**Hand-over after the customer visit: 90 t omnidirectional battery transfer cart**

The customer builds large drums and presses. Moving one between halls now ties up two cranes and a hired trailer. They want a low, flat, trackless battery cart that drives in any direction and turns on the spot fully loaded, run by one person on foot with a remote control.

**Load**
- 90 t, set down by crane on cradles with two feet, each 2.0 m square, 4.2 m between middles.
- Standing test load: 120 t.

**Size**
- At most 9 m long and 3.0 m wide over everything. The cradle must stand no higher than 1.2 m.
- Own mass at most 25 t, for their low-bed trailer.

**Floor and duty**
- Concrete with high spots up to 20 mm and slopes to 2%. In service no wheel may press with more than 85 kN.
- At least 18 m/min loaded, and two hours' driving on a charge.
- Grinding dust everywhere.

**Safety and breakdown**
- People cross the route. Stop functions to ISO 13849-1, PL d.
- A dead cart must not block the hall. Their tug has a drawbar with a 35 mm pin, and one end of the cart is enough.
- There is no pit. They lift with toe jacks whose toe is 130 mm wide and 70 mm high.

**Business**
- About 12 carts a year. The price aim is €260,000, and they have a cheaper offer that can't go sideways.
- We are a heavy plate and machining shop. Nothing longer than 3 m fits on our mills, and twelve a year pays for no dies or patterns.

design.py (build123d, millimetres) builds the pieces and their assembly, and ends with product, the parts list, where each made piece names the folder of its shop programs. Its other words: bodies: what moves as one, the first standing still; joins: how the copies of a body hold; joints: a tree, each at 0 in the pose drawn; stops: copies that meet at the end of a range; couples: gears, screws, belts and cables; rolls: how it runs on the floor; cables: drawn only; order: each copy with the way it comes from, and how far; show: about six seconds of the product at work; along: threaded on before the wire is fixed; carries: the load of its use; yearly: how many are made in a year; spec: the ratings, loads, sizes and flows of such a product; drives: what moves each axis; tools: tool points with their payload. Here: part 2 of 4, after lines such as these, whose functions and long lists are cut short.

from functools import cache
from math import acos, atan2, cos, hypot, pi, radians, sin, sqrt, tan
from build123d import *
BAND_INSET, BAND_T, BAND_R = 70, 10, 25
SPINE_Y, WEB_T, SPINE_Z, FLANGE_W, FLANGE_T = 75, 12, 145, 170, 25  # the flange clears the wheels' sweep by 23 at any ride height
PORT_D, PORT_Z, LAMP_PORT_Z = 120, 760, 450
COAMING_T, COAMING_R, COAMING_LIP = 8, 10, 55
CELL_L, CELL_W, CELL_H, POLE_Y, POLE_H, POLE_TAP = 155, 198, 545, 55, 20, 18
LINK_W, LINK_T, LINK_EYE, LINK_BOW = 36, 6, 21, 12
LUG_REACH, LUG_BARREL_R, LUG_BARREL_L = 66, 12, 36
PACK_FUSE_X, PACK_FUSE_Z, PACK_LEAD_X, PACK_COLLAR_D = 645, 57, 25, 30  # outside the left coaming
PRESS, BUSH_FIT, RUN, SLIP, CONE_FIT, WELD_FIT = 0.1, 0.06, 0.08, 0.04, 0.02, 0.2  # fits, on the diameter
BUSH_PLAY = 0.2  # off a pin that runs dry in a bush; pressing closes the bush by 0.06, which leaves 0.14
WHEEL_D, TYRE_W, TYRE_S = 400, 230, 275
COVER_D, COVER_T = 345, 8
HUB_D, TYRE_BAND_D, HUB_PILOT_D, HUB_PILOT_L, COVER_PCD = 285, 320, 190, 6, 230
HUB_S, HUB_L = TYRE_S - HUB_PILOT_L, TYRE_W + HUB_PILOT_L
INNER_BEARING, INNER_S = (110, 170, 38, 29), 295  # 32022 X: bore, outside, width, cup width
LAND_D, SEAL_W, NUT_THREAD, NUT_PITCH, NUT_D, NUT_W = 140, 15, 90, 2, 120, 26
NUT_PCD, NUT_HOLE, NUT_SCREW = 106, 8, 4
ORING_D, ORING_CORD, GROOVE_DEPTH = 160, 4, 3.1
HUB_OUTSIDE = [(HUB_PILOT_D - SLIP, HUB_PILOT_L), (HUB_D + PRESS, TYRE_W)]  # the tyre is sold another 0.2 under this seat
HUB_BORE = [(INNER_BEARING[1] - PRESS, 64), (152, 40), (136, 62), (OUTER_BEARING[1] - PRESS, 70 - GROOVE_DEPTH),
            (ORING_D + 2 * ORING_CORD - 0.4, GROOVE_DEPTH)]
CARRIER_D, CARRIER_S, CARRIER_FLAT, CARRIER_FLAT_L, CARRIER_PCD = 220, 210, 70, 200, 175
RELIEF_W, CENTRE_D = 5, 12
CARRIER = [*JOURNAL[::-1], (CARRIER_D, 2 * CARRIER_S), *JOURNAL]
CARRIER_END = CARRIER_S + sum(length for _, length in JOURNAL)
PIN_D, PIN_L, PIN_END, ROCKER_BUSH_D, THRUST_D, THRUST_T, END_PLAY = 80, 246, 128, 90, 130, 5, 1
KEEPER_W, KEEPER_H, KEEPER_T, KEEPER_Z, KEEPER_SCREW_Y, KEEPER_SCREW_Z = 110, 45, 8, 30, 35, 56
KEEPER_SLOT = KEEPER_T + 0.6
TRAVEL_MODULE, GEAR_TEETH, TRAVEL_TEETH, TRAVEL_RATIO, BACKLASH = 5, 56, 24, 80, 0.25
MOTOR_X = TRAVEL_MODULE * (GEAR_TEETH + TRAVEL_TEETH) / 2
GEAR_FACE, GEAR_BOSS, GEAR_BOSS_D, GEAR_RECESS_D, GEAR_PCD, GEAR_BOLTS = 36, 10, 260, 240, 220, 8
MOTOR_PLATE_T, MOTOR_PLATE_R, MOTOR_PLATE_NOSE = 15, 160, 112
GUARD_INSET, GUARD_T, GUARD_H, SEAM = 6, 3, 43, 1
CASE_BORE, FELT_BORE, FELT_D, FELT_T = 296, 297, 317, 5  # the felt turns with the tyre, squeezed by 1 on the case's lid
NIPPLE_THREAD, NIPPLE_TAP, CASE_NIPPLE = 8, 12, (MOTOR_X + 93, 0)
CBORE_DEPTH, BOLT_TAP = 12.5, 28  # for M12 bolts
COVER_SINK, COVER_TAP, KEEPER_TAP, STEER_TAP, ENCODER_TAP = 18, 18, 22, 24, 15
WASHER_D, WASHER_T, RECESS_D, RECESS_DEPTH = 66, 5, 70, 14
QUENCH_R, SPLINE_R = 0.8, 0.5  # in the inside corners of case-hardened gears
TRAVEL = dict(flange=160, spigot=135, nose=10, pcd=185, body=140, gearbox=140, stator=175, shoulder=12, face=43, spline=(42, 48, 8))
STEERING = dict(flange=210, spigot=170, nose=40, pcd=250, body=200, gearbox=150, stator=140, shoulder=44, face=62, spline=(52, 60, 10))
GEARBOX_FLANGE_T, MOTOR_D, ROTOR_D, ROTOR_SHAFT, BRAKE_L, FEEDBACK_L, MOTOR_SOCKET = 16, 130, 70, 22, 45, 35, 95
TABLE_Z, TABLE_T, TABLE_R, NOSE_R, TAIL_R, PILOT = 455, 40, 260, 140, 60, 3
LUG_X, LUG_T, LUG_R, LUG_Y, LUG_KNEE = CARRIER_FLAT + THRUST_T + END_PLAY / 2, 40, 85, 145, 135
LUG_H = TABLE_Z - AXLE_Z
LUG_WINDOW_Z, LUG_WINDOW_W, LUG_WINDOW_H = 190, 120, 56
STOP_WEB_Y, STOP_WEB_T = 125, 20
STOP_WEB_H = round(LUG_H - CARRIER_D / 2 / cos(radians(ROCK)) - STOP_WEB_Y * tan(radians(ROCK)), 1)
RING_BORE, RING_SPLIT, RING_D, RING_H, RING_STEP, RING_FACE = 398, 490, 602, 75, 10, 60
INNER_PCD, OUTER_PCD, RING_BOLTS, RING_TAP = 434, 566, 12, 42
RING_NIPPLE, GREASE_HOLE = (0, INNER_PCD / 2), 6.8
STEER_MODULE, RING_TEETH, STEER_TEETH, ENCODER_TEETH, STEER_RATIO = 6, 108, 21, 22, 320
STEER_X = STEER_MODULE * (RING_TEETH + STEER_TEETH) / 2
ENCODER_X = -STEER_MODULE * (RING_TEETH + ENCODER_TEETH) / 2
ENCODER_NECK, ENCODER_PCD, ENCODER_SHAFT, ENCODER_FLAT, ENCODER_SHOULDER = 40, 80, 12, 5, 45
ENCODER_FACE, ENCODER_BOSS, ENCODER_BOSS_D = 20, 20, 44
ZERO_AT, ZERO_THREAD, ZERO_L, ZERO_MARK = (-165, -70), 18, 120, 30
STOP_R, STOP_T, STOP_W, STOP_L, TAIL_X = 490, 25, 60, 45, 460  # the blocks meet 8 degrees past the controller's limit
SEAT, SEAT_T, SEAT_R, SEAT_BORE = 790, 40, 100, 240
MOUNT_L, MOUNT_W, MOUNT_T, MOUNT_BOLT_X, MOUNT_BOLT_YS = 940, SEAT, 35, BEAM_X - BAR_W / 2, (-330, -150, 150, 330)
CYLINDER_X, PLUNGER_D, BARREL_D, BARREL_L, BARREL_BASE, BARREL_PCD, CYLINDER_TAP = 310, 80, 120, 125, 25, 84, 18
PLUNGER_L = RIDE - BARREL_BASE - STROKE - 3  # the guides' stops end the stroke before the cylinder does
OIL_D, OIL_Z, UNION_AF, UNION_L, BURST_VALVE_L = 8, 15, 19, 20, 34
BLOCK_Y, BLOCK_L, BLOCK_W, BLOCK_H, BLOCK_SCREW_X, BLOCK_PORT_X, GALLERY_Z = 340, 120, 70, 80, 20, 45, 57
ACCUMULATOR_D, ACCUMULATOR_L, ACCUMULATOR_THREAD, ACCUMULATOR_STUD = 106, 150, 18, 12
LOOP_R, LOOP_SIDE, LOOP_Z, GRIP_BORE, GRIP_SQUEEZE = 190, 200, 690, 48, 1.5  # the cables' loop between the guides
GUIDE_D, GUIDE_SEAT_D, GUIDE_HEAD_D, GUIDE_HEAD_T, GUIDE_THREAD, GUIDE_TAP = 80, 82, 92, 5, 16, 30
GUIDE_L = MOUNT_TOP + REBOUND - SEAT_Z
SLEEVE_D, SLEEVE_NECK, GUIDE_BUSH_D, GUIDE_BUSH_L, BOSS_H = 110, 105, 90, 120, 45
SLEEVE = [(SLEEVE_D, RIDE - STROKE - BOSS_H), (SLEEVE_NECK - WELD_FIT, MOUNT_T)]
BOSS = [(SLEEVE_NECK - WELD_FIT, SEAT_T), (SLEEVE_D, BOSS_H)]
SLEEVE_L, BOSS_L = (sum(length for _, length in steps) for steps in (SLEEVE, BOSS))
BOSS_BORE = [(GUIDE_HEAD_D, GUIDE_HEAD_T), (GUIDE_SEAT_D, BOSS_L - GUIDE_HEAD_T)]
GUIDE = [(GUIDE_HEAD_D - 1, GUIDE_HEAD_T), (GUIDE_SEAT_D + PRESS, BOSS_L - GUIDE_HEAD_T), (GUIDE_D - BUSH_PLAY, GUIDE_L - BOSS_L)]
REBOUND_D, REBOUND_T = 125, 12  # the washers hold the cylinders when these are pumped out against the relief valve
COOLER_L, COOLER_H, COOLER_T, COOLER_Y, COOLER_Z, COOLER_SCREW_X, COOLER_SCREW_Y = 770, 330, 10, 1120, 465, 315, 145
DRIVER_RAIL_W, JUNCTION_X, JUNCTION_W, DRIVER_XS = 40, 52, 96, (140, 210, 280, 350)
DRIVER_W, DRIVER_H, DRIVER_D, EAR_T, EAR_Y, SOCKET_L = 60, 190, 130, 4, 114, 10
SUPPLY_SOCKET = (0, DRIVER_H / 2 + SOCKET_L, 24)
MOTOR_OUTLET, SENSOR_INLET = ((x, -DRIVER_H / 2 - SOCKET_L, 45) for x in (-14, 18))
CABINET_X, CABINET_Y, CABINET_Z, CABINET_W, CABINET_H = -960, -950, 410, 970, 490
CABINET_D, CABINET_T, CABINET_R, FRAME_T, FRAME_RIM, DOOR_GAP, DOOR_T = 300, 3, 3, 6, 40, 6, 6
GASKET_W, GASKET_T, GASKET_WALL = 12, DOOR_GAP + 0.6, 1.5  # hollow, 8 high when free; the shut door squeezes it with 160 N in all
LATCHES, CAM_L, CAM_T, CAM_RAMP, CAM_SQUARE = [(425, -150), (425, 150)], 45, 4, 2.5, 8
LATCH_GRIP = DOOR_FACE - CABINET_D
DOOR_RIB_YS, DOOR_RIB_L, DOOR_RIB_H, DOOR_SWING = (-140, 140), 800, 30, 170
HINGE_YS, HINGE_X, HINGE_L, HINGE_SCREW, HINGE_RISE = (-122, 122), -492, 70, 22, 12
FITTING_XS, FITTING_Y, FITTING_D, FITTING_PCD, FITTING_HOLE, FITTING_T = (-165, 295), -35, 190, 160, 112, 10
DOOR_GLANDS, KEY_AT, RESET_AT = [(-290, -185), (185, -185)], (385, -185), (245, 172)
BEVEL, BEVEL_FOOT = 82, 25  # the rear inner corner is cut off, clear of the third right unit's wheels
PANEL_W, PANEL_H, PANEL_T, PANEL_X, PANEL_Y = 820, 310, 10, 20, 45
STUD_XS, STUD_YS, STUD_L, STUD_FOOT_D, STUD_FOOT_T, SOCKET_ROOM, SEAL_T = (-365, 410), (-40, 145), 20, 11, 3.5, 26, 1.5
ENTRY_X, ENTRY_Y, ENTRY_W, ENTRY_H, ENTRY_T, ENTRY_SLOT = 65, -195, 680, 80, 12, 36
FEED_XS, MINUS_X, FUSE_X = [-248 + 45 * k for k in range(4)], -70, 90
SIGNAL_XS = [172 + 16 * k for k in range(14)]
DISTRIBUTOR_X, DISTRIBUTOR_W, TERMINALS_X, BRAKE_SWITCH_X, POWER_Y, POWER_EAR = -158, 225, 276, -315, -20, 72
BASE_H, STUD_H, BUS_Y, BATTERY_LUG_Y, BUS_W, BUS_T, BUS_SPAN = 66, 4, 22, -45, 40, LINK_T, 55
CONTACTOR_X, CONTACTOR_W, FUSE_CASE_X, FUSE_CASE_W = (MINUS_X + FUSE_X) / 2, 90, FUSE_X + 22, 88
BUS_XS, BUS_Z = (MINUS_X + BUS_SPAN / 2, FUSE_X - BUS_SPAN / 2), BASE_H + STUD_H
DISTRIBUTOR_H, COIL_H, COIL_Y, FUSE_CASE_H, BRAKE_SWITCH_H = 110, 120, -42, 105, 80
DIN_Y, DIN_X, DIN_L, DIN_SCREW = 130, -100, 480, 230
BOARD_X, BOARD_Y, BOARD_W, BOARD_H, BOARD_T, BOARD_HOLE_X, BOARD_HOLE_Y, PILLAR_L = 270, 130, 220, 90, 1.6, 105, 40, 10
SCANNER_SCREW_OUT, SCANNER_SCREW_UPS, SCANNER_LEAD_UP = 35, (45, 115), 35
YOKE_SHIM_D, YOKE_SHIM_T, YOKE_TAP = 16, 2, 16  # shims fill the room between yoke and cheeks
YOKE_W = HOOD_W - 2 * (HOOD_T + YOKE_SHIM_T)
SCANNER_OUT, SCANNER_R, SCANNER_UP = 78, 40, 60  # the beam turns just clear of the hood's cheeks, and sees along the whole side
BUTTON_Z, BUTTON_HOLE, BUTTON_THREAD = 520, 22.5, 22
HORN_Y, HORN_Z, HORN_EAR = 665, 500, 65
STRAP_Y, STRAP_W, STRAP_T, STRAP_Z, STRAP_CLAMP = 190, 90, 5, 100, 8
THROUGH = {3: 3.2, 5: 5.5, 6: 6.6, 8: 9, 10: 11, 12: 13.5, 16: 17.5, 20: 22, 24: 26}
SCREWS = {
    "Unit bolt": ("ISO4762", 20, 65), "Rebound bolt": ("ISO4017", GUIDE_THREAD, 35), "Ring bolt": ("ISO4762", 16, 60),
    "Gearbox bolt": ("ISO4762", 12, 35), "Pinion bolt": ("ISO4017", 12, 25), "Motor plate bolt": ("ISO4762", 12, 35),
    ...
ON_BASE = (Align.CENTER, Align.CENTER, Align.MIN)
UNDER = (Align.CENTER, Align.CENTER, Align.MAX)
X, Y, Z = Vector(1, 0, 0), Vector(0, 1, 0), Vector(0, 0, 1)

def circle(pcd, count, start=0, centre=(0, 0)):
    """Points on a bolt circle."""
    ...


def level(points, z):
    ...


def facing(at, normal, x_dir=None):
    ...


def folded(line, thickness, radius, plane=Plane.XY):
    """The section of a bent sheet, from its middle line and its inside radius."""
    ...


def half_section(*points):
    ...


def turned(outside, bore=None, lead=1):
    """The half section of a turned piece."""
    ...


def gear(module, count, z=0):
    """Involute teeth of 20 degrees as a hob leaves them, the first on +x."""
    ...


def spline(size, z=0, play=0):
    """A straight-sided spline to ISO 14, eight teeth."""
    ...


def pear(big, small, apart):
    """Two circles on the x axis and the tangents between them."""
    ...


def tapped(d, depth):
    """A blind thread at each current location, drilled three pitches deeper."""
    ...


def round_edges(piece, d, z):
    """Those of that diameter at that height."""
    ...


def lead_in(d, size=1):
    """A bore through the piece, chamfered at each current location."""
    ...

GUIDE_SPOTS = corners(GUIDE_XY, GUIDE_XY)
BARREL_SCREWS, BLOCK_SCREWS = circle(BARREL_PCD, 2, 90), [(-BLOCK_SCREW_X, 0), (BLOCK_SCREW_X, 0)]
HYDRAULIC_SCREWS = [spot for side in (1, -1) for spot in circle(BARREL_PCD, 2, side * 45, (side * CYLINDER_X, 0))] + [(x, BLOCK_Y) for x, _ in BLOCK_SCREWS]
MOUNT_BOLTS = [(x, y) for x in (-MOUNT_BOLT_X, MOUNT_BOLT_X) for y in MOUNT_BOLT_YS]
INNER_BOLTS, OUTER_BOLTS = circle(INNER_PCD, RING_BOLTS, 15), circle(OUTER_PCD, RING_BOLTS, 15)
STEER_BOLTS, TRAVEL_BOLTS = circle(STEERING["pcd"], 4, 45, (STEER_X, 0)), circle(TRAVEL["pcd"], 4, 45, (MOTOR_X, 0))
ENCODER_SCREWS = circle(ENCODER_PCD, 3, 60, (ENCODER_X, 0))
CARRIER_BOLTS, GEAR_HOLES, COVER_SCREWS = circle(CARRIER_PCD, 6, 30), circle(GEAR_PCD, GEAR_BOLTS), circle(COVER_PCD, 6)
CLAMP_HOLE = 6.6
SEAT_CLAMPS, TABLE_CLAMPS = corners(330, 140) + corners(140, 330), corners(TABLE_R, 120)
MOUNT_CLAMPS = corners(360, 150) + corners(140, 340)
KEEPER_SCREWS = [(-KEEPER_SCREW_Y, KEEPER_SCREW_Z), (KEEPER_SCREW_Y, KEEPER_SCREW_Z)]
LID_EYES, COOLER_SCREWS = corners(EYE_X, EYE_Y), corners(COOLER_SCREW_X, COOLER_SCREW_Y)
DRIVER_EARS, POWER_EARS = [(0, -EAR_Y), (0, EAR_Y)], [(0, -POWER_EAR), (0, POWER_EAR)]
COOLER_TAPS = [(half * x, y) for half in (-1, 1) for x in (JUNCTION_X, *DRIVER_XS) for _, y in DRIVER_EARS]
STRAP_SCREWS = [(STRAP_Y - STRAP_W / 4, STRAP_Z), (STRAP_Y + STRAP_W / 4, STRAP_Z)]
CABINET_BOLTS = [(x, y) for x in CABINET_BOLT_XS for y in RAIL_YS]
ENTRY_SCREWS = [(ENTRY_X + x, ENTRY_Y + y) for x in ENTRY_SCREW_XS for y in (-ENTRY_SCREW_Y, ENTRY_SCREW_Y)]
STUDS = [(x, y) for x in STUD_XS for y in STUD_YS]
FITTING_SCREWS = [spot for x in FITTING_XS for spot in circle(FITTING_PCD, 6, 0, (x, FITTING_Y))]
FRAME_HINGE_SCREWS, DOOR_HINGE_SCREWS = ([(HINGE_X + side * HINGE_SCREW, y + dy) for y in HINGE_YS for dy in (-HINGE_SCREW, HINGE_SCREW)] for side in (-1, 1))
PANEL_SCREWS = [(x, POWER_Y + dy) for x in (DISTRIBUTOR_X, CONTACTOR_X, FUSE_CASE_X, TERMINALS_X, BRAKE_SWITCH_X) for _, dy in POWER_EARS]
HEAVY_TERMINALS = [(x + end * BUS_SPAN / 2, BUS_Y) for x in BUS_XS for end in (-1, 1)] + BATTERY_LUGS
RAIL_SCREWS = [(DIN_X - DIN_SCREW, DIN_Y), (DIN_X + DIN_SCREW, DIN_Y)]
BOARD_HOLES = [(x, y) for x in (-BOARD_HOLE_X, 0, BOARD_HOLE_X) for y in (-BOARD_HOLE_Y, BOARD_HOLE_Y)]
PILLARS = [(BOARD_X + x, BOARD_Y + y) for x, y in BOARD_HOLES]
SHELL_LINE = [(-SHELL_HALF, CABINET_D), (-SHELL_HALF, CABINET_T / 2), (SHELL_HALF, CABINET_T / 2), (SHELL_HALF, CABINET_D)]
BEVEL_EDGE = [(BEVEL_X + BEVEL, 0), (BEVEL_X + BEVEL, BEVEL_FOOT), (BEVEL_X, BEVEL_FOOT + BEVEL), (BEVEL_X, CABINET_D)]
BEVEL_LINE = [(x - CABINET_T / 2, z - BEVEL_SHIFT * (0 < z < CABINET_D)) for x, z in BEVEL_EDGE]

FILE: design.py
def make_pole_bolt():
    with BuildPart() as bolt:
        Cylinder(10 / 2, 20, align=UNDER)
        Cylinder(LINK_W / 2 - 1, 5, align=ON_BASE)  # the head is moulded over
        with BuildSketch():
            RegularPolygon(22 / 2, 6, major_radius=False)
        extrude(amount=14)
    return bolt.part


def make_pack_fuse():
    with BuildPart() as fuse:
        add(housed(70, 120, 85, POWER_EARS))
        with Locations((0, 0, 85)):
            Box(24, 90, 15, align=ON_BASE)  # pulls the link out
        with Locations((0, -PACK_LEAD_X), (0, PACK_LEAD_X)):
            Cylinder(PACK_COLLAR_D / 2, 2 * COAMING_T, align=UNDER)  # insulating collars through the wall
    return fuse.part


def make_cable_lug():
    with BuildPart() as lug:
        with Locations((10, 0, 0)):
            Box(56, 30, LINK_T, align=ON_BASE)
        with Locations((LUG_REACH - LUG_BARREL_L / 2, 0, LUG_BARREL_R)):
            Cylinder(LUG_BARREL_R, LUG_BARREL_L, rotation=(0, 90, 0))
        Hole(THROUGH[10] / 2)
    return lug.part


# ---------------------------------------------------------------- Suspension

def make_mounting_plate():
    """Drawn underside up: z = 0 lies against the seat bars."""
    with BuildPart() as plate:
        with BuildSketch():
            RectangleRounded(MOUNT_L, MOUNT_W, 30)
        extrude(amount=MOUNT_T)
        with Locations((0, LOOP_R)):  # toward the spine
            Hole(PORT_D / 2)
        with Locations(*level(GUIDE_SPOTS, MOUNT_T)):
            lead_in(SLEEVE_NECK)
        with Locations(*MOUNT_BOLTS):
            Hole(THROUGH[20] / 2)
        with Locations(*[(x, -y) for x, y in HYDRAULIC_SCREWS]):
            Hole(THROUGH[10] / 2)
        with Locations(*MOUNT_CLAMPS):
            Hole(CLAMP_HOLE / 2)
    return plate.part


def make_guide_sleeve():
    with BuildPart() as sleeve:
        revolve(turned(SLEEVE, [(GUIDE_BUSH_D, SLEEVE_L)]))
    return sleeve.part


def make_pin_boss():
    """Gives the pin a socket long enough for the pull of the wheels; the sleeve lands on it at the end of the stroke."""
    with BuildPart() as boss:
        revolve(turned(BOSS, BOSS_BORE))
    return boss.part


def make_guide_pin():
    with BuildPart() as pin:
        revolve(turned(GUIDE))
        with Locations((0, 0, GUIDE_L)):
            tapped(GUIDE_THREAD, GUIDE_TAP)
    return pin.part


def make_rebound_washer():
    return washer(THROUGH[GUIDE_THREAD], REBOUND_D, REBOUND_T)


def make_spring_seat():
    """Drawn underside up: the plungers stand on z = 0."""
    with BuildPart() as seat:
        with BuildSketch():
            RectangleRounded(SEAT, SEAT, SEAT_R)
        extrude(amount=SEAT_T)
        Hole(SEAT_BORE / 2)
        with Locations((0, 0, SEAT_T)):  # pilots the outer ring
            Hole(RING_D / 2, PILOT)
        with Locations(*GUIDE_SPOTS):
            Hole(SLEEVE_NECK / 2)
        with Locations(*OUTER_BOLTS):
            Hole(THROUGH[16] / 2)
        with Locations((ZERO_AT[0], -ZERO_AT[1])):  # the mark that the zero switch finds
            Hole(ZERO_MARK / 2)
        with Locations(*SEAT_CLAMPS):
            Hole(CLAMP_HOLE / 2)
    return seat.part


def make_steering_stop():
    with BuildPart() as stop:
        Box(STOP_T, STOP_W, STOP_L, align=ON_BASE)
    return stop.part


def union(length):
    """A hose's hexagon union with its bore; z = 0 is the face that it is screwed into."""
    return nut(OIL_D, UNION_AF, length)


def make_cylinder_barrel():
    """z = 0 is its base; the hose-burst valve stands in the port, on +x. Seals and guide bands are left undrawn"""
    port = facing((BARREL_D / 2 - 2, 0, OIL_Z), X)
    with BuildPart() as barrel:
        revolve(turned([(BARREL_D, BARREL_L)], [(0, BARREL_BASE), (PLUNGER_D, BARREL_L - BARREL_BASE)]))
        with Locations(port):
            add(union(BURST_VALVE_L + 2))
            Hole(OIL_D / 2, BARREL_D / 2)
        with Locations((0, 0, BARREL_BASE)):
            Hole(OIL_D, BARREL_BASE - OIL_Z + OIL_D / 2 + 1)
        with Locations(*[facing((x, y, 0), -Z) for x, y in BARREL_SCREWS]):
            Hole(10 / 2, CYLINDER_TAP)
    return barrel.part


def make_cylinder_plunger():
    """Its hardened foot only stands on the seat, so the guide pins take every side load."""
    with BuildPart() as plunger:
        revolve(turned([(PLUNGER_D - RUN, PLUNGER_L)]))
    return plunger.part


def make_valve_block():
    """z = 0 is its top. One end port takes the hose to the corner's other unit, and the other the filling pump."""
    with BuildPart() as block:
        Box(BLOCK_L, BLOCK_W, BLOCK_H, align=UNDER)
        with Locations((0, 0, -BLOCK_H)):
            Cylinder(15, 22, align=UNDER)  # knob of the valve that shuts this unit off
        for side in (1, -1):
            for at, way, depth in (((side * BLOCK_L / 2, 0, -GALLERY_Z), side * X, BLOCK_L / 2), ((side * BLOCK_PORT_X, -BLOCK_W / 2, -OIL_Z), -Y, BLOCK_W / 2 + OIL_D)):
                with Locations(facing(at, way)):
                    add(union(UNION_L))
                    Hole(OIL_D / 2, depth)
            with Locations((side * BLOCK_PORT_X, 0, -OIL_Z)):
                Cylinder(OIL_D / 2 - 1, GALLERY_Z - OIL_Z, align=UNDER, mode=Mode.SUBTRACT)
        with Locations(facing((0, BLOCK_W / 2, -GALLERY_Z), Y)):
            CounterBoreHole(OIL_D / 2 - 1, ACCUMULATOR_THREAD / 2, ACCUMULATOR_STUD + 3, BLOCK_W / 2)
        with Locations(*BLOCK_SCREWS):
            Hole(10 / 2, CYLINDER_TAP)
    return block.part


def make_accumulator():
    """The cart's spring. z = 0 is the face that seals; the diaphragm is left undrawn"""
    neck, cap = 16, 14
    with BuildPart() as vessel:
        with Locations((0, 0, neck)):
            Cylinder(ACCUMULATOR_D / 2, ACCUMULATOR_L - neck - cap, align=ON_BASE)
        fillet(vessel.edges().filter_by(GeomType.CIRCLE), ACCUMULATOR_D / 3)
        add(nut(OIL_D, 30, neck))
        Cylinder(ACCUMULATOR_THREAD / 2, ACCUMULATOR_STUD, align=UNDER)
        with Locations((0, 0, ACCUMULATOR_L)):
            Cylinder(14, cap, align=UNDER)  # gas valve
        Cylinder(OIL_D / 2, ACCUMULATOR_STUD, align=UNDER, mode=Mode.SUBTRACT)
    return vessel.part


def bush(bore, outside, length):
    with BuildPart() as ring:
        revolve(turned([(outside, length)], [(bore, length)]))
    return ring.part


def make_guide_bush():
    return bush(GUIDE_D, GUIDE_BUSH_D + BUSH_FIT, GUIDE_BUSH_L)


# ---------------------------------------------------------------- Steering

def make_turntable():
    with BuildPart() as table:
        with BuildSketch():
            add(pear(TABLE_R, NOSE_R, STEER_X))
            add(pear(TABLE_R, TAIL_R, TAIL_X), rotation=180)
        extrude(amount=TABLE_T)
        Hole(PORT_D / 2)
        with Locations((0, 0, TABLE_T)):  # pilots the inner ring
            Hole(RING_SPLIT / 2, PILOT)
        with Locations((STEER_X, 0)):
            Hole(STEERING["spigot"] / 2)
        with Locations((ENCODER_X, 0)):
            Hole(ENCODER_NECK / 2)
        with Locations(*INNER_BOLTS):
            Hole(THROUGH[16] / 2)
        with Locations(ZERO_AT):
            Hole(ZERO_THREAD / 2)
        with Locations(*TABLE_CLAMPS):
            Hole(CLAMP_HOLE / 2)
        with Locations(facing((*RING_NIPPLE, 0), -Z)):  # leads grease to the ring's rollers
            CounterBoreHole(GREASE_HOLE / 2, NIPPLE_THREAD / 2, NIPPLE_TAP)
        with Locations(*[facing((x, y, 0), (0, 0, -1)) for x, y in STEER_BOLTS]):
            tapped(12, STEER_TAP)
        with Locations(*[facing((x, y, 0), (0, 0, -1)) for x, y in ENCODER_SCREWS]):
            tapped(6, ENCODER_TAP)
    return table.part


def make_hinge_lug():
    with BuildPart() as lug:
        with BuildSketch():
            Circle(LUG_R)
            Polygon((LUG_R, 0), (LUG_R, LUG_R), (LUG_Y, LUG_KNEE), (LUG_Y, LUG_H), (-LUG_Y, LUG_H), (-LUG_Y, LUG_KNEE), (-LUG_R, LUG_R), (-LUG_R, 0), align=None)
            with Locations((0, LUG_WINDOW_Z)):  # for the cables
                SlotOverall(LUG_WINDOW_W, LUG_WINDOW_H, mode=Mode.SUBTRACT)
        extrude(amount=LUG_T)
        with Locations((0, 0, LUG_T)):
            lead_in(PIN_D)
        with Locations(*level(KEEPER_SCREWS, LUG_T)):
            tapped(10, KEEPER_TAP)
    return lug.part


def make_stop_web():
    """Braces the lugs, and ends the tilt of an axle that hangs free; on the floor it is reached at a step of 55 between the wheels."""
    with BuildPart() as web:
        Box(2 * LUG_X, STOP_WEB_H, STOP_WEB_T, align=(Align.CENTER, Align.MAX, Align.MIN))
    return web.part


def raceway(radius, gap):
    """The crossed rollers of the slewing ring, as a vee."""
    return [(radius, RING_H / 2 - 14 - gap), (RING_SPLIT / 2 + 14 + gap, RING_H / 2), (radius, RING_H / 2 + 14 + gap)]


def make_inner_ring():
    bore, split, top = RING_BORE / 2, (RING_SPLIT - RUN) / 2, RING_H - RING_STEP
    with BuildPart() as ring:
        revolve(half_section((bore, 0), (split, 0), *raceway(split, 0), (split, top), (bore, top)))
        with Locations(*INNER_BOLTS):
            Hole(16 / 2, RING_TAP)
        with Locations(RING_NIPPLE):  # grease port
            Hole(GREASE_HOLE / 2, RING_H / 2)
    return ring.part


def make_outer_ring():
    """The mesh runs open and is greased by brush. It takes 26 kN at the drive's rating and 39 kN at the driver's torque limit."""
    split, rim = (RING_SPLIT + RUN) / 2, (RING_D - RUN) / 2
    with BuildPart() as ring:
        extrude(gear(STEER_MODULE, RING_TEETH, RING_STEP), RING_FACE, dir=(0, 0, 1))
        with Locations((0, 0, RING_STEP)):
            Cylinder(rim, RING_H - RING_STEP, align=ON_BASE)
        revolve(half_section((0, 0), (split, 0), *raceway(split, RUN), (split, RING_H), (0, RING_H)), mode=Mode.SUBTRACT)
        with Locations(*level(OUTER_BOLTS, RING_H)):
            Hole(16 / 2, RING_TAP)
    return ring.part


def pinion(module, count, motor):
    with BuildPart() as wheel:
        extrude(gear(module, count), motor["face"], dir=(0, 0, 1))
        extrude(spline(motor["spline"]), motor["face"], mode=Mode.SUBTRACT)
        with Locations((0, 0, motor["face"])):  # sinks the end washer and its bolt
            Hole(RECESS_D / 2, RECESS_DEPTH)
        fillet(round_edges(wheel, RECESS_D, motor["face"] - RECESS_DEPTH), QUENCH_R)
    return wheel.part


def make_steering_pinion():
    return pinion(STEER_MODULE, STEER_TEETH, STEERING)


def make_pinion_washer():
    return washer(THROUGH[12], WASHER_D, WASHER_T)


def make_encoder_pinion():
    with BuildPart() as wheel:
        extrude(gear(STEER_MODULE, ENCODER_TEETH, ENCODER_BOSS), ENCODER_FACE, dir=(0, 0, 1))
        Cylinder(ENCODER_BOSS_D / 2, ENCODER_BOSS, align=ON_BASE)
        Hole(ENCODER_SHAFT / 2)
        with Locations(facing((ENCODER_BOSS_D / 2, 0, ENCODER_BOSS / 2), (1, 0, 0))):
            Hole(6 / 2, ENCODER_BOSS_D / 2)
    return wheel.part


def make_angle_encoder():
    with BuildPart() as body:
        revolve(half_section((0, -70), (29, -70), (29, -8), (50, -8), (50, 0), ((ENCODER_NECK - RUN) / 2, 0),
                             ((ENCODER_NECK - RUN) / 2, TABLE_T), (8.05, TABLE_T), (8.05, -30), (0, -30)))
        with Locations((35, 0, -58)):
            Cylinder(7, 20, rotation=(0, 90, 0))  # M12 socket
        with Locations(*circle(ENCODER_PCD, 3, 60)):
            Hole(THROUGH[6] / 2, 8)
    return body.part


def make_encoder_shaft():
    tip = ENCODER_SHOULDER + ENCODER_BOSS + ENCODER_FACE
    with BuildPart() as shaft:
        with Locations((0, 0, -29.9)):
            Cylinder(8, ENCODER_SHOULDER + 29.9, align=ON_BASE)
        Cylinder((ENCODER_SHAFT - SLIP) / 2, tip, align=ON_BASE)
        with Locations((ENCODER_FLAT, 0, ENCODER_SHOULDER)):
            Box(5, 20, tip, align=(Align.MIN, Align.CENTER, Align.MIN), mode=Mode.SUBTRACT)
    return shaft.part


def make_grease_nipple():
    """DIN 71412 A; z = 0 is the face that bears."""
    with BuildPart() as nipple:
        Cylinder(NIPPLE_THREAD / 2, 5.5, align=UNDER)
        with BuildSketch():
            RegularPolygon(9 / 2, 6, major_radius=False)
        extrude(amount=3)
        revolve(half_section((0, 3), (2.4, 3), (2.4, 6), (3.25, 7.5), (2.2, 10), (0, 10)))
    return nipple.part


def make_zero_switch():
    with BuildPart() as switch:
        Cylinder(ZERO_THREAD / 2, ZERO_L, align=UNDER)
    return switch.part


# ---------------------------------------------------------------- Gearmotors: z = 0 is the flange, the shaft points up

def gearbox(motor):
    body, spigot, length = motor["body"] / 2, (motor["spigot"] - SLIP) / 2, motor["gearbox"]
    journal, room, nose = motor["spline"][1] / 2 + 6.05, motor["body"] / 2 - 12, motor["nose"]
    with BuildPart() as housing:
        with BuildSketch():
            RectangleRounded(motor["flange"], motor["flange"], 10)
            Circle(body - 2, mode=Mode.SUBTRACT)
        extrude(amount=-GEARBOX_FLANGE_T)
        revolve(half_section((ROTOR_SHAFT / 2 + 1, -length), (body, -length), (body, 0), (spigot, 0), (spigot, nose - 1), (spigot - 1, nose),
                             (journal, nose), (journal, -30), (room, -30), (room, 12 - length), (ROTOR_SHAFT / 2 + 1, 12 - length)))
        with Locations(*circle(motor["pcd"], 4, 45)):
            Hole(THROUGH[12] / 2, GEARBOX_FLANGE_T)
    return housing.part


def gearbox_output(motor):
    journal, room, back = motor["spline"][1] / 2 + 6, motor["body"] / 2 - 13, 12.1 - motor["gearbox"]
    end = motor["shoulder"] + motor["face"] - RECESS_DEPTH - 0.5
    with BuildPart() as shaft:
        revolve(half_section((0, back + 31), (ROTOR_SHAFT / 2 + 0.5, back + 31), (ROTOR_SHAFT / 2 + 0.5, back), (room, back), (room, -30.1),
                             (journal, -30.1), (journal, motor["shoulder"]), (0, motor["shoulder"])))
        extrude(spline(motor["spline"], motor["shoulder"], 0.12), end - motor["shoulder"])
        with Locations((0, 0, end)):
            Hole(12 / 2, 28)
    return shaft.part


def stator(motor):
    """z = 0 is the face on the gearbox."""
    length, shaft = motor["stator"], ROTOR_SHAFT / 2 + 0.05
    with BuildPart() as case:
        revolve(half_section((shaft, 0), (MOTOR_D / 2, 0), (MOTOR_D / 2, -length), (shaft, -length), (shaft, 18 - length),
                             (ROTOR_D / 2 + 0.5, 18 - length), (ROTOR_D / 2 + 0.5, -18), (shaft, -18)))
        with Locations((0, -MOTOR_D / 2 - 2, -length / 2)):
            Box(50, 20, 60)
        with Locations((0, 10 - MOTOR_SOCKET, -length / 2)):
            Cylinder(14, 20, rotation=(90, 0, 0))  # keyed socket for power, brake and encoder
    return case.part


def rotor(motor):
    tail = motor["stator"] + BRAKE_L + FEEDBACK_L - 12
    with BuildPart() as shaft:
        with Locations((0, 0, 42)):
            Cylinder(ROTOR_SHAFT / 2, tail + 42, align=UNDER)
        with Locations((0, 0, -18.1)):
            Cylinder(ROTOR_D / 2, motor["stator"] - 36.2, align=UNDER)
    return shaft.part


def make_motor_brake():
    with BuildPart() as brake:
        Cylinder(60, BRAKE_L, align=UNDER)
        with Locations((0, -80, -BRAKE_L / 2)):
            Box(12, 50, 8)  # frees the brake by hand, on the bench
        Hole(ROTOR_SHAFT / 2 + 0.5)
    return brake.part


def make_motor_encoder():
    with BuildPart() as encoder:
        Cylinder(32, FEEDBACK_L, align=UNDER)
        Hole(ROTOR_SHAFT / 2 + 0.5, FEEDBACK_L - 10)
    return encoder.part


# ---------------------------------------------------------------- Axle

def make_carrier():
    """The axle, in one piece with both journals; z = 0 is its middle."""
    with BuildPart() as carrier:
        revolve(turned(CARRIER).moved(Pos(0, 0, -CARRIER_END)))
        for side in (-1, 1):
            with Locations(facing((side * CARRIER_FLAT, 0, 0), side * X, Z)):
                Box(CARRIER_FLAT_L, CARRIER_D, CARRIER_D, align=ON_BASE, mode=Mode.SUBTRACT)
            with Locations(*[facing((x, y, side * CARRIER_S), side * Z) for x, y in CARRIER_BOLTS]):
                tapped(12, BOLT_TAP)
            with Locations(facing((0, 0, side * CARRIER_END), side * Z)):  # for the lathe's and the grinder's centres
                Cone(0, CENTRE_D / 2, CENTRE_D / 2, align=UNDER, mode=Mode.SUBTRACT)
        with Locations(facing((CARRIER_FLAT, 0, 0), X)):
            lead_in(ROCKER_BUSH_D)
    return carrier.part


def make_rocker_pin():
    """z = 0 is the end that the keeper holds."""
    with BuildPart() as pin:
        revolve(turned([(PIN_D - BUSH_PLAY, PIN_L)]))
        with Locations((0, KEEPER_Z, PIN_END - LUG_X - LUG_T)):
            Box(PIN_D, PIN_D, KEEPER_SLOT, align=(Align.CENTER, Align.MIN, Align.MAX), mode=Mode.SUBTRACT)
    return pin.part


def make_keeper():
    """DIN 15058 pattern: its edge lies in the pin's slot."""
    with BuildPart() as keeper:
        with BuildSketch():
            with Locations((0, KEEPER_Z + 0.3)):
                RectangleRounded(KEEPER_W, KEEPER_H, 4, align=(Align.CENTER, Align.MIN))
        extrude(amount=KEEPER_T)
        with Locations(*KEEPER_SCREWS):
            Hole(THROUGH[10] / 2)
    return keeper.part


def make_rocker_bush():
    return bush(PIN_D, ROCKER_BUSH_D + BUSH_FIT, 2 * CARRIER_FLAT)


def make_thrust_washer():
    return bush(PIN_D + 0.4, THRUST_D, THRUST_T)


def make_motor_plate():
    with BuildPart() as plate:
        extrude(pear(MOTOR_PLATE_R, MOTOR_PLATE_NOSE, MOTOR_X), MOTOR_PLATE_T, dir=(0, 0, 1))
        Hole(LAND_D / 2)
        with Locations((MOTOR_X, 0)):
            Hole(TRAVEL["spigot"] / 2)
        with Locations(*CARRIER_BOLTS):  # their heads stand in the wheel gear's recess
            Hole(THROUGH[12] / 2)
        with Locations(*TRAVEL_BOLTS):
            Hole(12 / 2)
        with Locations(CASE_NIPPLE):
            Hole(NIPPLE_THREAD / 2)
    return plate.part


def make_gear_guard():
    """A rolled strip round both gears; its ends meet on the upper straight."""
    big, small = MOTOR_PLATE_R - GUARD_INSET, MOTOR_PLATE_NOSE - GUARD_INSET
    lean = acos((big - small) / MOTOR_X)
    with BuildPart() as guard:
        extrude(pear(big, small, MOTOR_X), GUARD_H, dir=(0, 0, 1))
        extrude(pear(big - GUARD_T, small - GUARD_T, MOTOR_X), GUARD_H, dir=(0, 0, 1), mode=Mode.SUBTRACT)
        with Locations(facing((MOTOR_X / 2, 0, 0), (0, 0, 1), (cos(lean), -sin(lean), 0))):
            Box(big, SEAM, GUARD_H, align=(Align.MIN, Align.CENTER, Align.MIN), mode=Mode.SUBTRACT)
    return guard.part

def make_case_lid():
    """Closes the guard to a case, which is packed with grease; the wheel's gear goes in through its bore."""
    with BuildPart() as lid:
        extrude(pear(MOTOR_PLATE_R - GUARD_INSET, MOTOR_PLATE_NOSE - GUARD_INSET, MOTOR_X), GUARD_T, dir=(0, 0, 1))
        Hole(CASE_BORE / 2)
    return lid.part


def make_felt_ring():
    return washer(FELT_BORE, FELT_D, FELT_T)


def make_travel_pinion():
    return pinion(TRAVEL_MODULE, TRAVEL_TEETH, TRAVEL)


# ---------------------------------------------------------------- Wheel

def make_hub():
    with BuildPart() as hub:
        revolve(turned(HUB_OUTSIDE, HUB_BORE))
        with Locations(*level(COVER_SCREWS, HUB_L)):
            tapped(8, COVER_TAP)
        with Locations(*[facing((x, y, HUB_PILOT_L), (0, 0, -1)) for x, y in GEAR_HOLES]):
            tapped(12, BOLT_TAP)
    return hub.part


def make_wheel_gear():
    with BuildPart() as wheel:
        extrude(gear(TRAVEL_MODULE, GEAR_TEETH), GEAR_FACE, dir=(0, 0, 1))
        Cylinder(GEAR_BOSS_D / 2, GEAR_FACE + GEAR_BOSS, align=ON_BASE)
        with Locations((0, 0, GEAR_FACE + GEAR_BOSS)):
            lead_in(HUB_PILOT_D)
        Cylinder(GEAR_RECESS_D / 2, CBORE_DEPTH, align=ON_BASE, mode=Mode.SUBTRACT)  # sinks the bolt heads
        fillet(round_edges(wheel, GEAR_BOSS_D, GEAR_FACE) + round_edges(wheel, GEAR_RECESS_D, CBORE_DEPTH), QUENCH_R)
        with Locations(*GEAR_HOLES):
            Hole(THROUGH[12] / 2)
    return wheel.part


def make_hub_cover():
    with BuildPart() as cover:
        Cylinder(COVER_D / 2, COVER_T, align=ON_BASE)
        with Locations(*level(COVER_SCREWS, COVER_T)):
            CounterSinkHole(THROUGH[8] / 2, COVER_SINK / 2, counter_sink_angle=90)
    return cover.part


def make_tyre_band():
    return bush(HUB_D, TYRE_BAND_D, TYRE_W)


def make_tread():
    with BuildPart() as tread:
        Cylinder(WHEEL_D / 2, TYRE_W, align=ON_BASE)
        fillet(tread.edges().filter_by(GeomType.CIRCLE), 8)
        Hole(TYRE_BAND_D / 2)
    return tread.part


def cone(size):
    """The inner ring of a tapered roller bearing with its rollers; z = 0 is its back."""
    bore, outside, width, cup = size
    with BuildPart() as ring:
        revolve(half_section((bore / 2 + 1.5, 0), (outside / 2 - 12, 0), (outside / 2 - 4, width - cup), (outside / 2 - 11, width), (bore / 2, width), (bore / 2, 1.5)))
    return ring.part


def cup(size):
    _, outside, width, length = size
    with BuildPart() as ring:
        revolve(half_section((outside / 2 - 3.95, width - length), (outside / 2, width - length), (outside / 2, width - 1.5), (outside / 2 - 1.5, width), (outside / 2 - 10.95, width)))
    return ring.part


def make_hub_seal():
    inner, outer = LAND_D / 2, INNER_BEARING[1] / 2
    with BuildPart() as seal:
        revolve(half_section((inner + 2, 0), (outer, 0), (outer, SEAL_W), (outer - 3, SEAL_W), (outer - 3, 3), (inner + 4, 3), (inner + 3, 11), (inner - 0.3, 10)))
    return seal.part


def make_locknut():
    """It is turned by a pin wrench and locked by three screws, all from the front."""
    with BuildPart() as ring:
        revolve(turned([(NUT_D, NUT_W)], [(NUT_THREAD, NUT_W)]))
        with Locations(*level(circle(NUT_PCD, 6), NUT_W)):
            Hole(NUT_HOLE / 2, NUT_HOLE)
        with BuildSketch(Plane.XY.offset(NUT_W)):
            with Locations(*circle(NUT_PCD, 3, 30)):
                RegularPolygon(NUT_SCREW / 2, 6, major_radius=False)
        extrude(amount=-NUT_SCREW, mode=Mode.SUBTRACT)
    return ring.part


def make_cover_ring():
    with BuildPart() as ring:
        Torus((ORING_D + ORING_CORD) / 2, ORING_CORD / 2)
    return ring.part


# ---------------------------------------------------------------- Cabinet

def make_cabinet_shell():
    with BuildPart() as shell:
        extrude(folded(SHELL_LINE, CABINET_T, CABINET_R, Plane.YZ), CABINET_W / 2, both=True)
        with BuildSketch(Plane.XZ) as corner:
            Polygon(*BEVEL_EDGE, (-CABINET_W, CABINET_D), (-CABINET_W, 0), align=None)
            for z, radius in ((BEVEL_FOOT, CABINET_R + CABINET_T), (BEVEL_FOOT + BEVEL, CABINET_R)):
                fillet(corner.vertices().filter_by_position(Axis.Y, z - 0.1, z + 0.1), radius)
        extrude(amount=CABINET_H, both=True, mode=Mode.SUBTRACT)
        with BuildSketch():
            with Locations((ENTRY_X, ENTRY_Y)):
                RectangleRounded(ENTRY_W, ENTRY_SLOT, 5)
        extrude(amount=CABINET_T, mode=Mode.SUBTRACT)
        with Locations(*CABINET_BOLTS):
            Hole(THROUGH[10] / 2)
        with Locations(*ENTRY_SCREWS):
            Hole(THROUGH[5] / 2)
    return shell.part


def make_cabinet_side():
    with BuildPart() as side:
        with BuildSketch() as outline:
            Rectangle(CABINET_H - 2 * CABINET_T, CABINET_D - CABINET_T, align=(Align.CENTER, Align.MIN))
            fillet(outline.vertices().group_by(Axis.Y)[0], CABINET_R)
        extrude(amount=CABINET_T)
    return side.part


def make_bevelled_side():
    with BuildPart() as side:
        extrude(folded(BEVEL_LINE, CABINET_T, CABINET_R, Plane.XZ), CABINET_H / 2, both=True)
    return side.part


def opening(margin=0):
    """The door's opening, grown by a margin."""
    with BuildSketch() as outline:
        RectangleRounded(CABINET_W - 2 * (FRAME_RIM - margin), CABINET_H - 2 * (FRAME_RIM - margin), 10 + margin)
    return outline.sketch


def make_door_frame():
    with BuildPart() as frame:
        with BuildSketch():
            Rectangle(CABINET_W, CABINET_H)
            with Locations(*[(HINGE_X, y) for y in HINGE_YS]):
                RectangleRounded(HINGE_L, HINGE_L, 5)
            add(opening(), mode=Mode.SUBTRACT)
        extrude(amount=FRAME_T)
        with Locations(*FRAME_HINGE_SCREWS):
            Hole(6 / 2)
    return frame.part


def make_door_gasket():
    """A hollow section, as the shut door holds it. The hinge screws lie outside it."""
    with BuildPart() as gasket:
        extrude(opening(GASKET_W) - opening(), GASKET_T)
        fillet(gasket.edges().group_by(Axis.Z)[-1], 2 * GASKET_WALL)
        extrude(Pos(0, 0, GASKET_WALL) * (opening(GASKET_W - GASKET_WALL) - opening(GASKET_WALL)), GASKET_T - 2 * GASKET_WALL, mode=Mode.SUBTRACT)
        with Locations(facing((0, FRAME_RIM - CABINET_H / 2, GASKET_T / 2), Y)):  # lets the air out
            Hole(1, GASKET_W / 2)
    return gasket.part


def make_door():
    with BuildPart() as door:
        with BuildSketch():
            RectangleRounded(CABINET_W, CABINET_H, 6)
        extrude(amount=DOOR_T)
        with Locations(*[(x, FITTING_Y) for x in FITTING_XS]):
            Hole(FITTING_HOLE / 2)
        with Locations(KEY_AT, RESET_AT, *DOOR_GLANDS, *LATCHES):
            Hole(BUTTON_HOLE / 2)
        with Locations(*FITTING_SCREWS, *DOOR_HINGE_SCREWS):
            Hole(6 / 2)
    return door.part


def make_door_rib():
    """Keeps the door flat on its gasket between hinges and latches."""
    with BuildPart() as rib:
        Box(DOOR_RIB_L, DOOR_RIB_H, DOOR_T, align=(Align.CENTER, Align.MAX, Align.CENTER))
    return rib.part


def make_latch_housing():
    """z = 0 is the door's face."""
    with BuildPart() as housing:
        revolve(half_section((7.05, 1 - LATCH_GRIP), (BUTTON_THREAD / 2, 1 - LATCH_GRIP), (BUTTON_THREAD / 2, 0), (14, 0), (13, 5), (9.05, 5), (9.05, 0), (7.05, 0)))
    return housing.part


def make_latch_spindle():
    with BuildPart() as spindle:
        revolve(half_section((0, -LATCH_GRIP), (7, -LATCH_GRIP), (7, 0.05), (9, 0.05), (9, 5), (0, 5)))
        with Locations((0, 0, 5)):
            Box(2, 14, 3, align=UNDER, mode=Mode.SUBTRACT)  # key slot
        with Locations((0, 0, -LATCH_GRIP)):
            Box(CAM_SQUARE, CAM_SQUARE, CAM_T - 0.5, align=UNDER)
        with Locations(facing((0, 0, -LATCH_GRIP - CAM_T), (0, 0, -1))):
            Hole(6 / 2, 14)
    return spindle.part


def make_latch_cam():
    with BuildPart() as cam:
        with BuildSketch():
            with Locations((CAM_L / 2 - 5, 0)):
                SlotOverall(CAM_L + 10, 20)
            Rectangle(CAM_SQUARE + 0.1, CAM_SQUARE + 0.1, mode=Mode.SUBTRACT)
        extrude(amount=-CAM_T)
        with BuildSketch(Plane.YZ.offset(CAM_SQUARE + 2)):  # ramps of 17 degrees, which draw the door onto its gasket
            Polygon((2, 0), (10, 0), (10, -CAM_RAMP), align=None)
            mirror(about=Plane.YZ)
        extrude(amount=CAM_L, mode=Mode.SUBTRACT)
    return cam.part


def hinge_leaf(side, drop):
    """z = 0 is the door's face; the leaf on the frame reaches down to it."""
    with BuildPart() as leaf:
        with Locations((side * HINGE_SCREW, 0, HINGE_RISE)):
            Box(22, HINGE_L, HINGE_RISE + drop, align=UNDER)
        with Locations(*[(0, y, HINGE_RISE) for y in ((-24, 24) if side < 0 else (0,))]):
            Cylinder(10, 22 if side < 0 else 25.8, rotation=(90, 0, 0))
            Box(12, 22, 8, align=(Align.MAX if side < 0 else Align.MIN, Align.CENTER, Align.MAX))
        with Locations((0, 0, HINGE_RISE)):
            Cylinder(4, HINGE_L, rotation=(90, 0, 0), mode=Mode.ADD if side < 0 else Mode.SUBTRACT)
        with Locations(*[(side * HINGE_SCREW, y, 10 - drop) for y in (-HINGE_SCREW, HINGE_SCREW)]):
            CounterBoreHole(THROUGH[6] / 2, 6, 0.01, 20)
    return leaf.part


def door_fitting():
    """Round flanged housing; its body passes through the door."""
    with BuildPart() as fitting:
        revolve(half_section((0, -80), (55, -80), (55, 0), (FITTING_D / 2, 0), (FITTING_D / 2, FITTING_T), (66, FITTING_T), (62, 28), (0, 28)))
        with Locations(*circle(FITTING_PCD, 6)):
            Hole(THROUGH[6] / 2)
    return fitting.part


def make_charging_socket():
    with BuildPart() as socket:
        add(door_fitting())
        with Locations((0, 0, 28)):
            Cylinder(48, 6, align=ON_BASE)  # cap
            Box(24, 124, 10, align=ON_BASE)  # and its clasp
        with Locations((0, -74, 20)):
            Cylinder(10, 32, rotation=(90, 0, 0))
    return socket.part


def make_pendant_socket():
    with BuildPart() as socket:
        add(door_fitting())
        with BuildSketch(Plane.XY.offset(28)):
            SlotOverall(100, 22, rotation=90)  # grip of the cap
        extrude(amount=14)
        with Locations(facing((0, 0, 20), (cos(radians(30)), sin(radians(30)), 0))):
            Cylinder(10, 90, align=ON_BASE)
    return socket.part


def make_back_plate():
    with BuildPart() as plate:
        with BuildSketch():
            with Locations((PANEL_X, PANEL_Y)):
                RectangleRounded(PANEL_W, PANEL_H, 5)
        extrude(amount=PANEL_T)
        for spots, d in ((CABINET_BOLTS, SOCKET_ROOM), (STUDS, STUD_FOOT_D + 1), (PANEL_SCREWS, 6), (RAIL_SCREWS, 5), (PILLARS, 3)):
            with Locations(*spots):
                Hole(d / 2)
    return plate.part


def make_cable_entry():
    with BuildPart() as entry:
        with Locations((ENTRY_X, 0)):
            Box(ENTRY_W + 40, ENTRY_H, ENTRY_T, align=ON_BASE)
        for xs, d in ((FEED_XS, 28), ((MINUS_X, FUSE_X), 23), (SIGNAL_XS, 13)):
            with Locations(*[(x, 0) for x in xs]):
                Hole(d / 2)
        with Locations(*[(x, y - ENTRY_Y) for x, y in ENTRY_SCREWS]):
            Hole(THROUGH[5] / 2)
    return entry.part


def make_panel_stud():
    with BuildPart() as stud:
        Cylinder(8 / 2, STUD_L, align=ON_BASE)
        Cylinder(STUD_FOOT_D / 2, STUD_FOOT_T, align=ON_BASE)  # weld collar
    return stud.part


def washer(bore, outside, thickness, z=0):
    with BuildPart() as ring:
        with Locations((0, 0, z)):
            Cylinder(outside / 2, thickness, align=ON_BASE)
        Hole(bore / 2)
    return ring.part


def nut(d, flats, height, collar=0):
    """A hexagon nut; collar is the height of its nylon ring."""
    with BuildPart() as piece:
        with BuildSketch():
            RegularPolygon(flats / 2, 6, major_radius=False)
        extrude(amount=height)
        Cylinder(0.45 * flats, height + collar, align=ON_BASE)
        Hole(d / 2)
    return piece.part


def housed(width, height, depth, ears):
    """A bought unit's case, with a fixing ear above and below."""
    with BuildPart() as case:
        with BuildSketch():
            RectangleRounded(width, height, 4)
        extrude(amount=depth)
        Box(22, 2 * ears[1][1] + 18, EAR_T, align=ON_BASE)
        with Locations(*ears):
            Hole(THROUGH[6] / 2)
    return case.part


def terminals(middle, width):
    """Those of the heavy terminals that lie on a case, in its own coordinates."""
    return [(x - middle, y - POWER_Y) for x, y in HEAVY_TERMINALS if abs(x - middle) < width / 2]


def switchgear(middle, width):
    """A base with its M10 terminals."""
    with BuildPart() as base:
        add(housed(width, 120, BASE_H, POWER_EARS))
        with Locations(*level(terminals(middle, width), BUS_Z)):
            Cylinder(15, STUD_H, align=UNDER)
            Hole(10 / 2, POLE_TAP)
    return base.part


def make_distributor():
    with BuildPart() as block:
        add(switchgear(DISTRIBUTOR_X, DISTRIBUTOR_W))
        with Locations((sum(FEED_XS) / len(FEED_XS) - DISTRIBUTOR_X, 0, BASE_H)):
            Box(170, 58, DISTRIBUTOR_H - BASE_H, align=(Align.CENTER, Align.MIN, Align.MIN))  # the feeds' clamps open downward
        with Locations(*[(x - DISTRIBUTOR_X, 20, DISTRIBUTOR_H) for x in FEED_XS]):
            Box(30, 36, 12, align=ON_BASE)  # a fuse for each corner of the cart
    return block.part


def make_contactor():
    with BuildPart() as contactor:
        add(switchgear(CONTACTOR_X, CONTACTOR_W))
        with Locations((0, COIL_Y - POWER_Y, BASE_H)):
            Cylinder(35, COIL_H - BASE_H, align=ON_BASE)
    return contactor.part


def make_main_fuse():
    with BuildPart() as fuse:
        add(switchgear(FUSE_CASE_X, FUSE_CASE_W))
        with Locations((FUSE_CASE_W / 4, 0, BASE_H)):
            Box(38, 112, FUSE_CASE_H - BASE_H, align=ON_BASE)
        with Locations((FUSE_CASE_W / 4, 0, FUSE_CASE_H)):
            Box(24, 60, 20, align=ON_BASE)  # handle
    return fuse.part


def make_busbar():
    with BuildPart() as bar:
        with BuildSketch():
            SlotCenterToCenter(BUS_SPAN, BUS_W)
        extrude(amount=BUS_T)
        with Locations((-BUS_SPAN / 2, 0), (BUS_SPAN / 2, 0)):
            Hole(THROUGH[10] / 2)
    return bar.part


def make_brake_switch():
    with BuildPart() as switch:
        add(housed(60, 120, BRAKE_SWITCH_H, POWER_EARS))
        with Locations((0, 0, BRAKE_SWITCH_H)):
            Cylinder(20, 8, align=ON_BASE)
            Box(10, 46, 26, align=ON_BASE)  # knob
    return switch.part


def make_terminal_strip():
    with BuildPart() as strip:
        add(housed(232, 120, 30, POWER_EARS))
        with Locations(*[(x - TERMINALS_X, 0, 30) for x in SIGNAL_XS]):
            Box(14, 120, 30, align=ON_BASE)
    return strip.part


def make_din_rail():
    """EN 60715, 35 x 7.5."""
    with BuildPart() as rail:
        with BuildSketch(Plane.YZ):
            Polygon((-13.5, 0), (13.5, 0), (13.5, 6.5), (17.5, 6.5), (17.5, 7.5), (12.5, 7.5), (12.5, 1), (-12.5, 1), (-12.5, 7.5), (-17.5, 7.5), (-17.5, 6.5), (-13.5, 6.5), align=None)
        extrude(amount=DIN_L / 2, both=True)
        with Locations((-DIN_SCREW, 0), (DIN_SCREW, 0)):
            Hole(THROUGH[5] / 2)
    return rail.part


def railed(width, height, depth):
    """A case that hooks over both edges of the 35 mm rail, with two rows of plugs on its face."""
    with BuildPart() as case:
        with Locations((0, 0, 3)):
            Box(width, height, depth, align=ON_BASE)
            Box(width, 31, 4.5, align=ON_BASE, mode=Mode.SUBTRACT)
        with Locations((0, 0, 6.5)):
            Box(width, 35, 1, align=ON_BASE, mode=Mode.SUBTRACT)
        with Locations((0, 35, depth + 3), (0, -35, depth + 3)):
            Box(width - 12, 14, 8, align=ON_BASE)
    return case.part


def make_fuse_board():
    with BuildPart() as board:
        with BuildSketch():
            RectangleRounded(BOARD_W, BOARD_H, 3)
        extrude(amount=BOARD_T)
        with Locations(*BOARD_HOLES):
            Hole(THROUGH[3] / 2)
    return board.part


def make_board_pillar():
    with BuildPart() as pillar:
        with BuildSketch():
            RegularPolygon(5.5 / 2, 6, major_radius=False)
        extrude(amount=PILLAR_L)
        Cylinder(3 / 2, 5, align=UNDER)
        with Locations((0, 0, PILLAR_L)):
            Hole(3 / 2, 7)
    return pillar.part


# ---------------------------------------------------------------- Drivers, sensors and fittings

def make_cooling_plate():
    with BuildPart() as plate:
        with BuildSketch():
            RectangleRounded(COOLER_L, COOLER_H, 8)
        extrude(amount=COOLER_T)
        with Locations(*COOLER_SCREWS):
            Hole(THROUGH[8] / 2)
        with Locations(*COOLER_TAPS):
            Hole(6 / 2)
    return plate.part


def make_servo_driver():
    with BuildPart() as driver:
        add(housed(DRIVER_W, DRIVER_H, DRIVER_D, DRIVER_EARS))
        with Locations((0, 0, DRIVER_D)), GridLocations(16, 0, 3, 1):
            Box(8, DRIVER_H, 20, align=UNDER, mode=Mode.SUBTRACT)  # fins
        for at, way, d in ((SUPPLY_SOCKET, Y, 26), (MOTOR_OUTLET, -Y, 26), (SENSOR_INLET, -Y, 14)):  # keyed sockets
            with Locations(facing(at, way)):
                Cylinder(d / 2, SOCKET_L, align=UNDER)
    return driver.part


def make_junction_box():
    return housed(JUNCTION_W, DRIVER_H, DRIVER_D, DRIVER_EARS)


def make_grommet():
    with BuildPart() as grommet:
        revolve(half_section((PORT_D / 2 - 6, -WEB_T), (PORT_D / 2, -WEB_T), (PORT_D / 2, 0), (PORT_D / 2 + 8, 0), (PORT_D / 2 + 8, 3), (PORT_D / 2 - 3, 3), (PORT_D / 2 - 6, 0)))
    return grommet.part


def make_cable_grip():
    """Its insert, which is cut to the cables, is drawn as one bore"""
    bore, port = GRIP_BORE / 2, PORT_D / 2
    with BuildPart() as grip:
        revolve(half_section((bore + 4, -16), (port - 1, -16), (port + GRIP_SQUEEZE, -12), (port + GRIP_SQUEEZE, 0), (port + 8, 0), (port + 8, 3), (bore, 3), (bore, -8)))
    return grip.part


def make_window_grommet():
    with BuildPart() as grommet:
        with BuildSketch():
            SlotOverall(LUG_WINDOW_W + 12, LUG_WINDOW_H + 12)
        extrude(amount=3)
        with BuildSketch():
            SlotOverall(LUG_WINDOW_W, LUG_WINDOW_H)
        extrude(amount=-LUG_T)
        with BuildSketch():
            SlotOverall(LUG_WINDOW_W - 5, LUG_WINDOW_H - 5)
        extrude(amount=LUG_T, both=True, mode=Mode.SUBTRACT)
    return grommet.part


def make_lead_grommet():
    with BuildPart() as grommet:
        revolve(half_section((4.1, -BAND_T), (BUTTON_HOLE / 2, -BAND_T), (BUTTON_HOLE / 2, 0), (14, 0), (14, 3), (4.1, 3)))
    return grommet.part


def make_scanner():
    """Pale base and carrying yoke."""
    with BuildPart() as scanner:
        with Locations((0, SCANNER_UP, SCANNER_OUT + SCANNER_R)):
            Box(90, 50, SCANNER_OUT + SCANNER_R - 8, align=(Align.CENTER, Align.MAX, Align.MAX))
        with Locations((0, SCANNER_SCREW_UPS[0], SCANNER_SCREW_OUT)):
            Box(YOKE_W, 22, 24)
        with Locations(*[(side * (YOKE_W / 2 - 10), sum(SCANNER_SCREW_UPS) / 2, SCANNER_SCREW_OUT) for side in (-1, 1)]):
            Box(20, 92, 24)
        with Locations(*[facing((side * YOKE_W / 2, up, SCANNER_SCREW_OUT), (side, 0, 0)) for side in (-1, 1) for up in SCANNER_SCREW_UPS]):
            Hole(10 / 2, YOKE_TAP)
    return scanner.part


def make_scanner_head():
    with BuildPart() as head:
        Cone(SCANNER_R, 36, 68, align=ON_BASE)
        fillet(head.edges().sort_by(Axis.Z)[-1], 8)
    return head.part


def panel_stem(length=45):
    """The M22 x 1.5 stem of a 22 mm panel fitting; z = 0 is the panel's face."""
    with BuildPart() as stem:
        Cylinder(BUTTON_THREAD / 2, 24, align=UNDER)
        Cylinder(9, length, align=UNDER)
    return stem.part


def make_stop_button():
    with BuildPart() as button:
        add(panel_stem())
        revolve(half_section((0, 0), (15, 0), (15, 12), (20, 14), (20, 21), (14, 27), (0, 28)))
    return button.part


def make_reset_button():
    with BuildPart() as button:
        add(panel_stem())
        revolve(half_section((0, 0), (15, 0), (14, 8), (11, 8), (11, 10), (0, 10)))
    return button.part


def make_key_switch():
    with BuildPart() as switch:
        add(panel_stem())
        Cylinder(20, 16, align=ON_BASE)
        Box(6, 30, 32, align=ON_BASE)
    return switch.part


def make_door_gland():
    with BuildPart() as gland:
        Cylinder(BUTTON_THREAD / 2, 14, align=UNDER)
        with BuildSketch():
            RegularPolygon(27 / 2, 6, major_radius=False)
        extrude(amount=8)
        Hole(13 / 2)
    return gland.part


def make_marker_lamp():
    with BuildPart() as lamp:
        add(panel_stem())
        with BuildSketch():
            RectangleRounded(44, 88, 12)
        extrude(amount=22)
        fillet(lamp.edges().group_by(Axis.Z)[-1], 6)
    return lamp.part


def make_aerial():
    with BuildPart() as aerial:
        add(panel_stem())
        Cylinder(15, 28, align=ON_BASE)
        with Locations((0, 25, 18)):
            Cylinder(6, 70, rotation=(90, 0, 0))
    return aerial.part


def make_horn():
    with BuildPart() as horn:
        revolve(half_section((0, 0), (45, 0), (45, 70), (54, 150), (50, 150), (20, 80), (0, 80)))
        Box(24, 2 * HORN_EAR + 22, EAR_T, align=ON_BASE)
        with Locations((0, -HORN_EAR), (0, HORN_EAR)):
            Hole(THROUGH[8] / 2, EAR_T)
    return horn.part


def make_earthing_strap():
    """Conductive rubber with a steel end: it trails on the floor and drains the charge that the tyres keep."""
    middle = STRAP_T / 2
    with BuildPart() as strap:
        extrude(folded([(-middle, STRAP_Z + 20), (-middle, 42), (35, middle), (66, middle)], STRAP_T, 20, Plane.XZ), STRAP_W / 2, both=True)
        with Locations((0, 0, STRAP_Z)):
            Box(STRAP_CLAMP, STRAP_W, 40, align=(Align.MAX, Align.CENTER, Align.CENTER))
        with Locations(*[facing((0, y - STRAP_Y, z), (1, 0, 0)) for y, z in STRAP_SCREWS]):
            Hole(THROUGH[8] / 2, STRAP_CLAMP)
    return strap.part


@cache
def screw(name):
    """z = 0 is the face that bears, the shank points down."""
    standard, d, length = SCREWS[name]
    with BuildPart() as piece:
        Cylinder(d / 2, length, align=UNDER)
        if standard == "ISO4017":
            flats, head = {8: (13, 5.3), 10: (16, 6.4), 12: (18, 7.5), 16: (24, 10), 24: (36, 15)}[d]
            with BuildSketch():
                RegularPolygon(flats / 2, 6, major_radius=False)
            extrude(amount=head)
            return piece.part
        if standard == "ISO4762":
            top = d
            Cylinder({5: 8.5, 6: 10, 8: 13, 10: 16}.get(d, 1.5 * d) / 2, top, align=ON_BASE)
        elif standard == "ISO7380":
            top = 0.55 * d
            Cone(0.875 * d, 0.5 * d, top, align=ON_BASE)
        elif standard == "ISO7045":
            top = 0.75 * d
            Cylinder(0.94 * d, top, align=ON_BASE)
        else:
            top = 0
            if standard == "ISO10642":
                Cone(d / 2, 1.12 * d, 0.62 * d, align=UNDER)
        with BuildSketch(Plane.XY.offset(top)):
            RegularPolygon((0.75 if standard == "ISO4762" else 0.55) * d / 2, 6, major_radius=False)
        extrude(amount=-0.4 * d, mode=Mode.SUBTRACT)
    return piece.part


# ---------------------------------------------------------------- Places

FLIP, ABOUT = Rot(180, 0, 0), Rot(0, 0, 180)
ENDS = (Location(), ABOUT)


def spots(places, points, z=0, turn=Location()):
    """Each point of a pattern, at height z, in each of the places."""
    return [place * Pos(x, y, z) * turn for place in places for x, y in points]


def along(places, z, turn=Location()):
    return spots(places, [(0, 0)], z, turn)
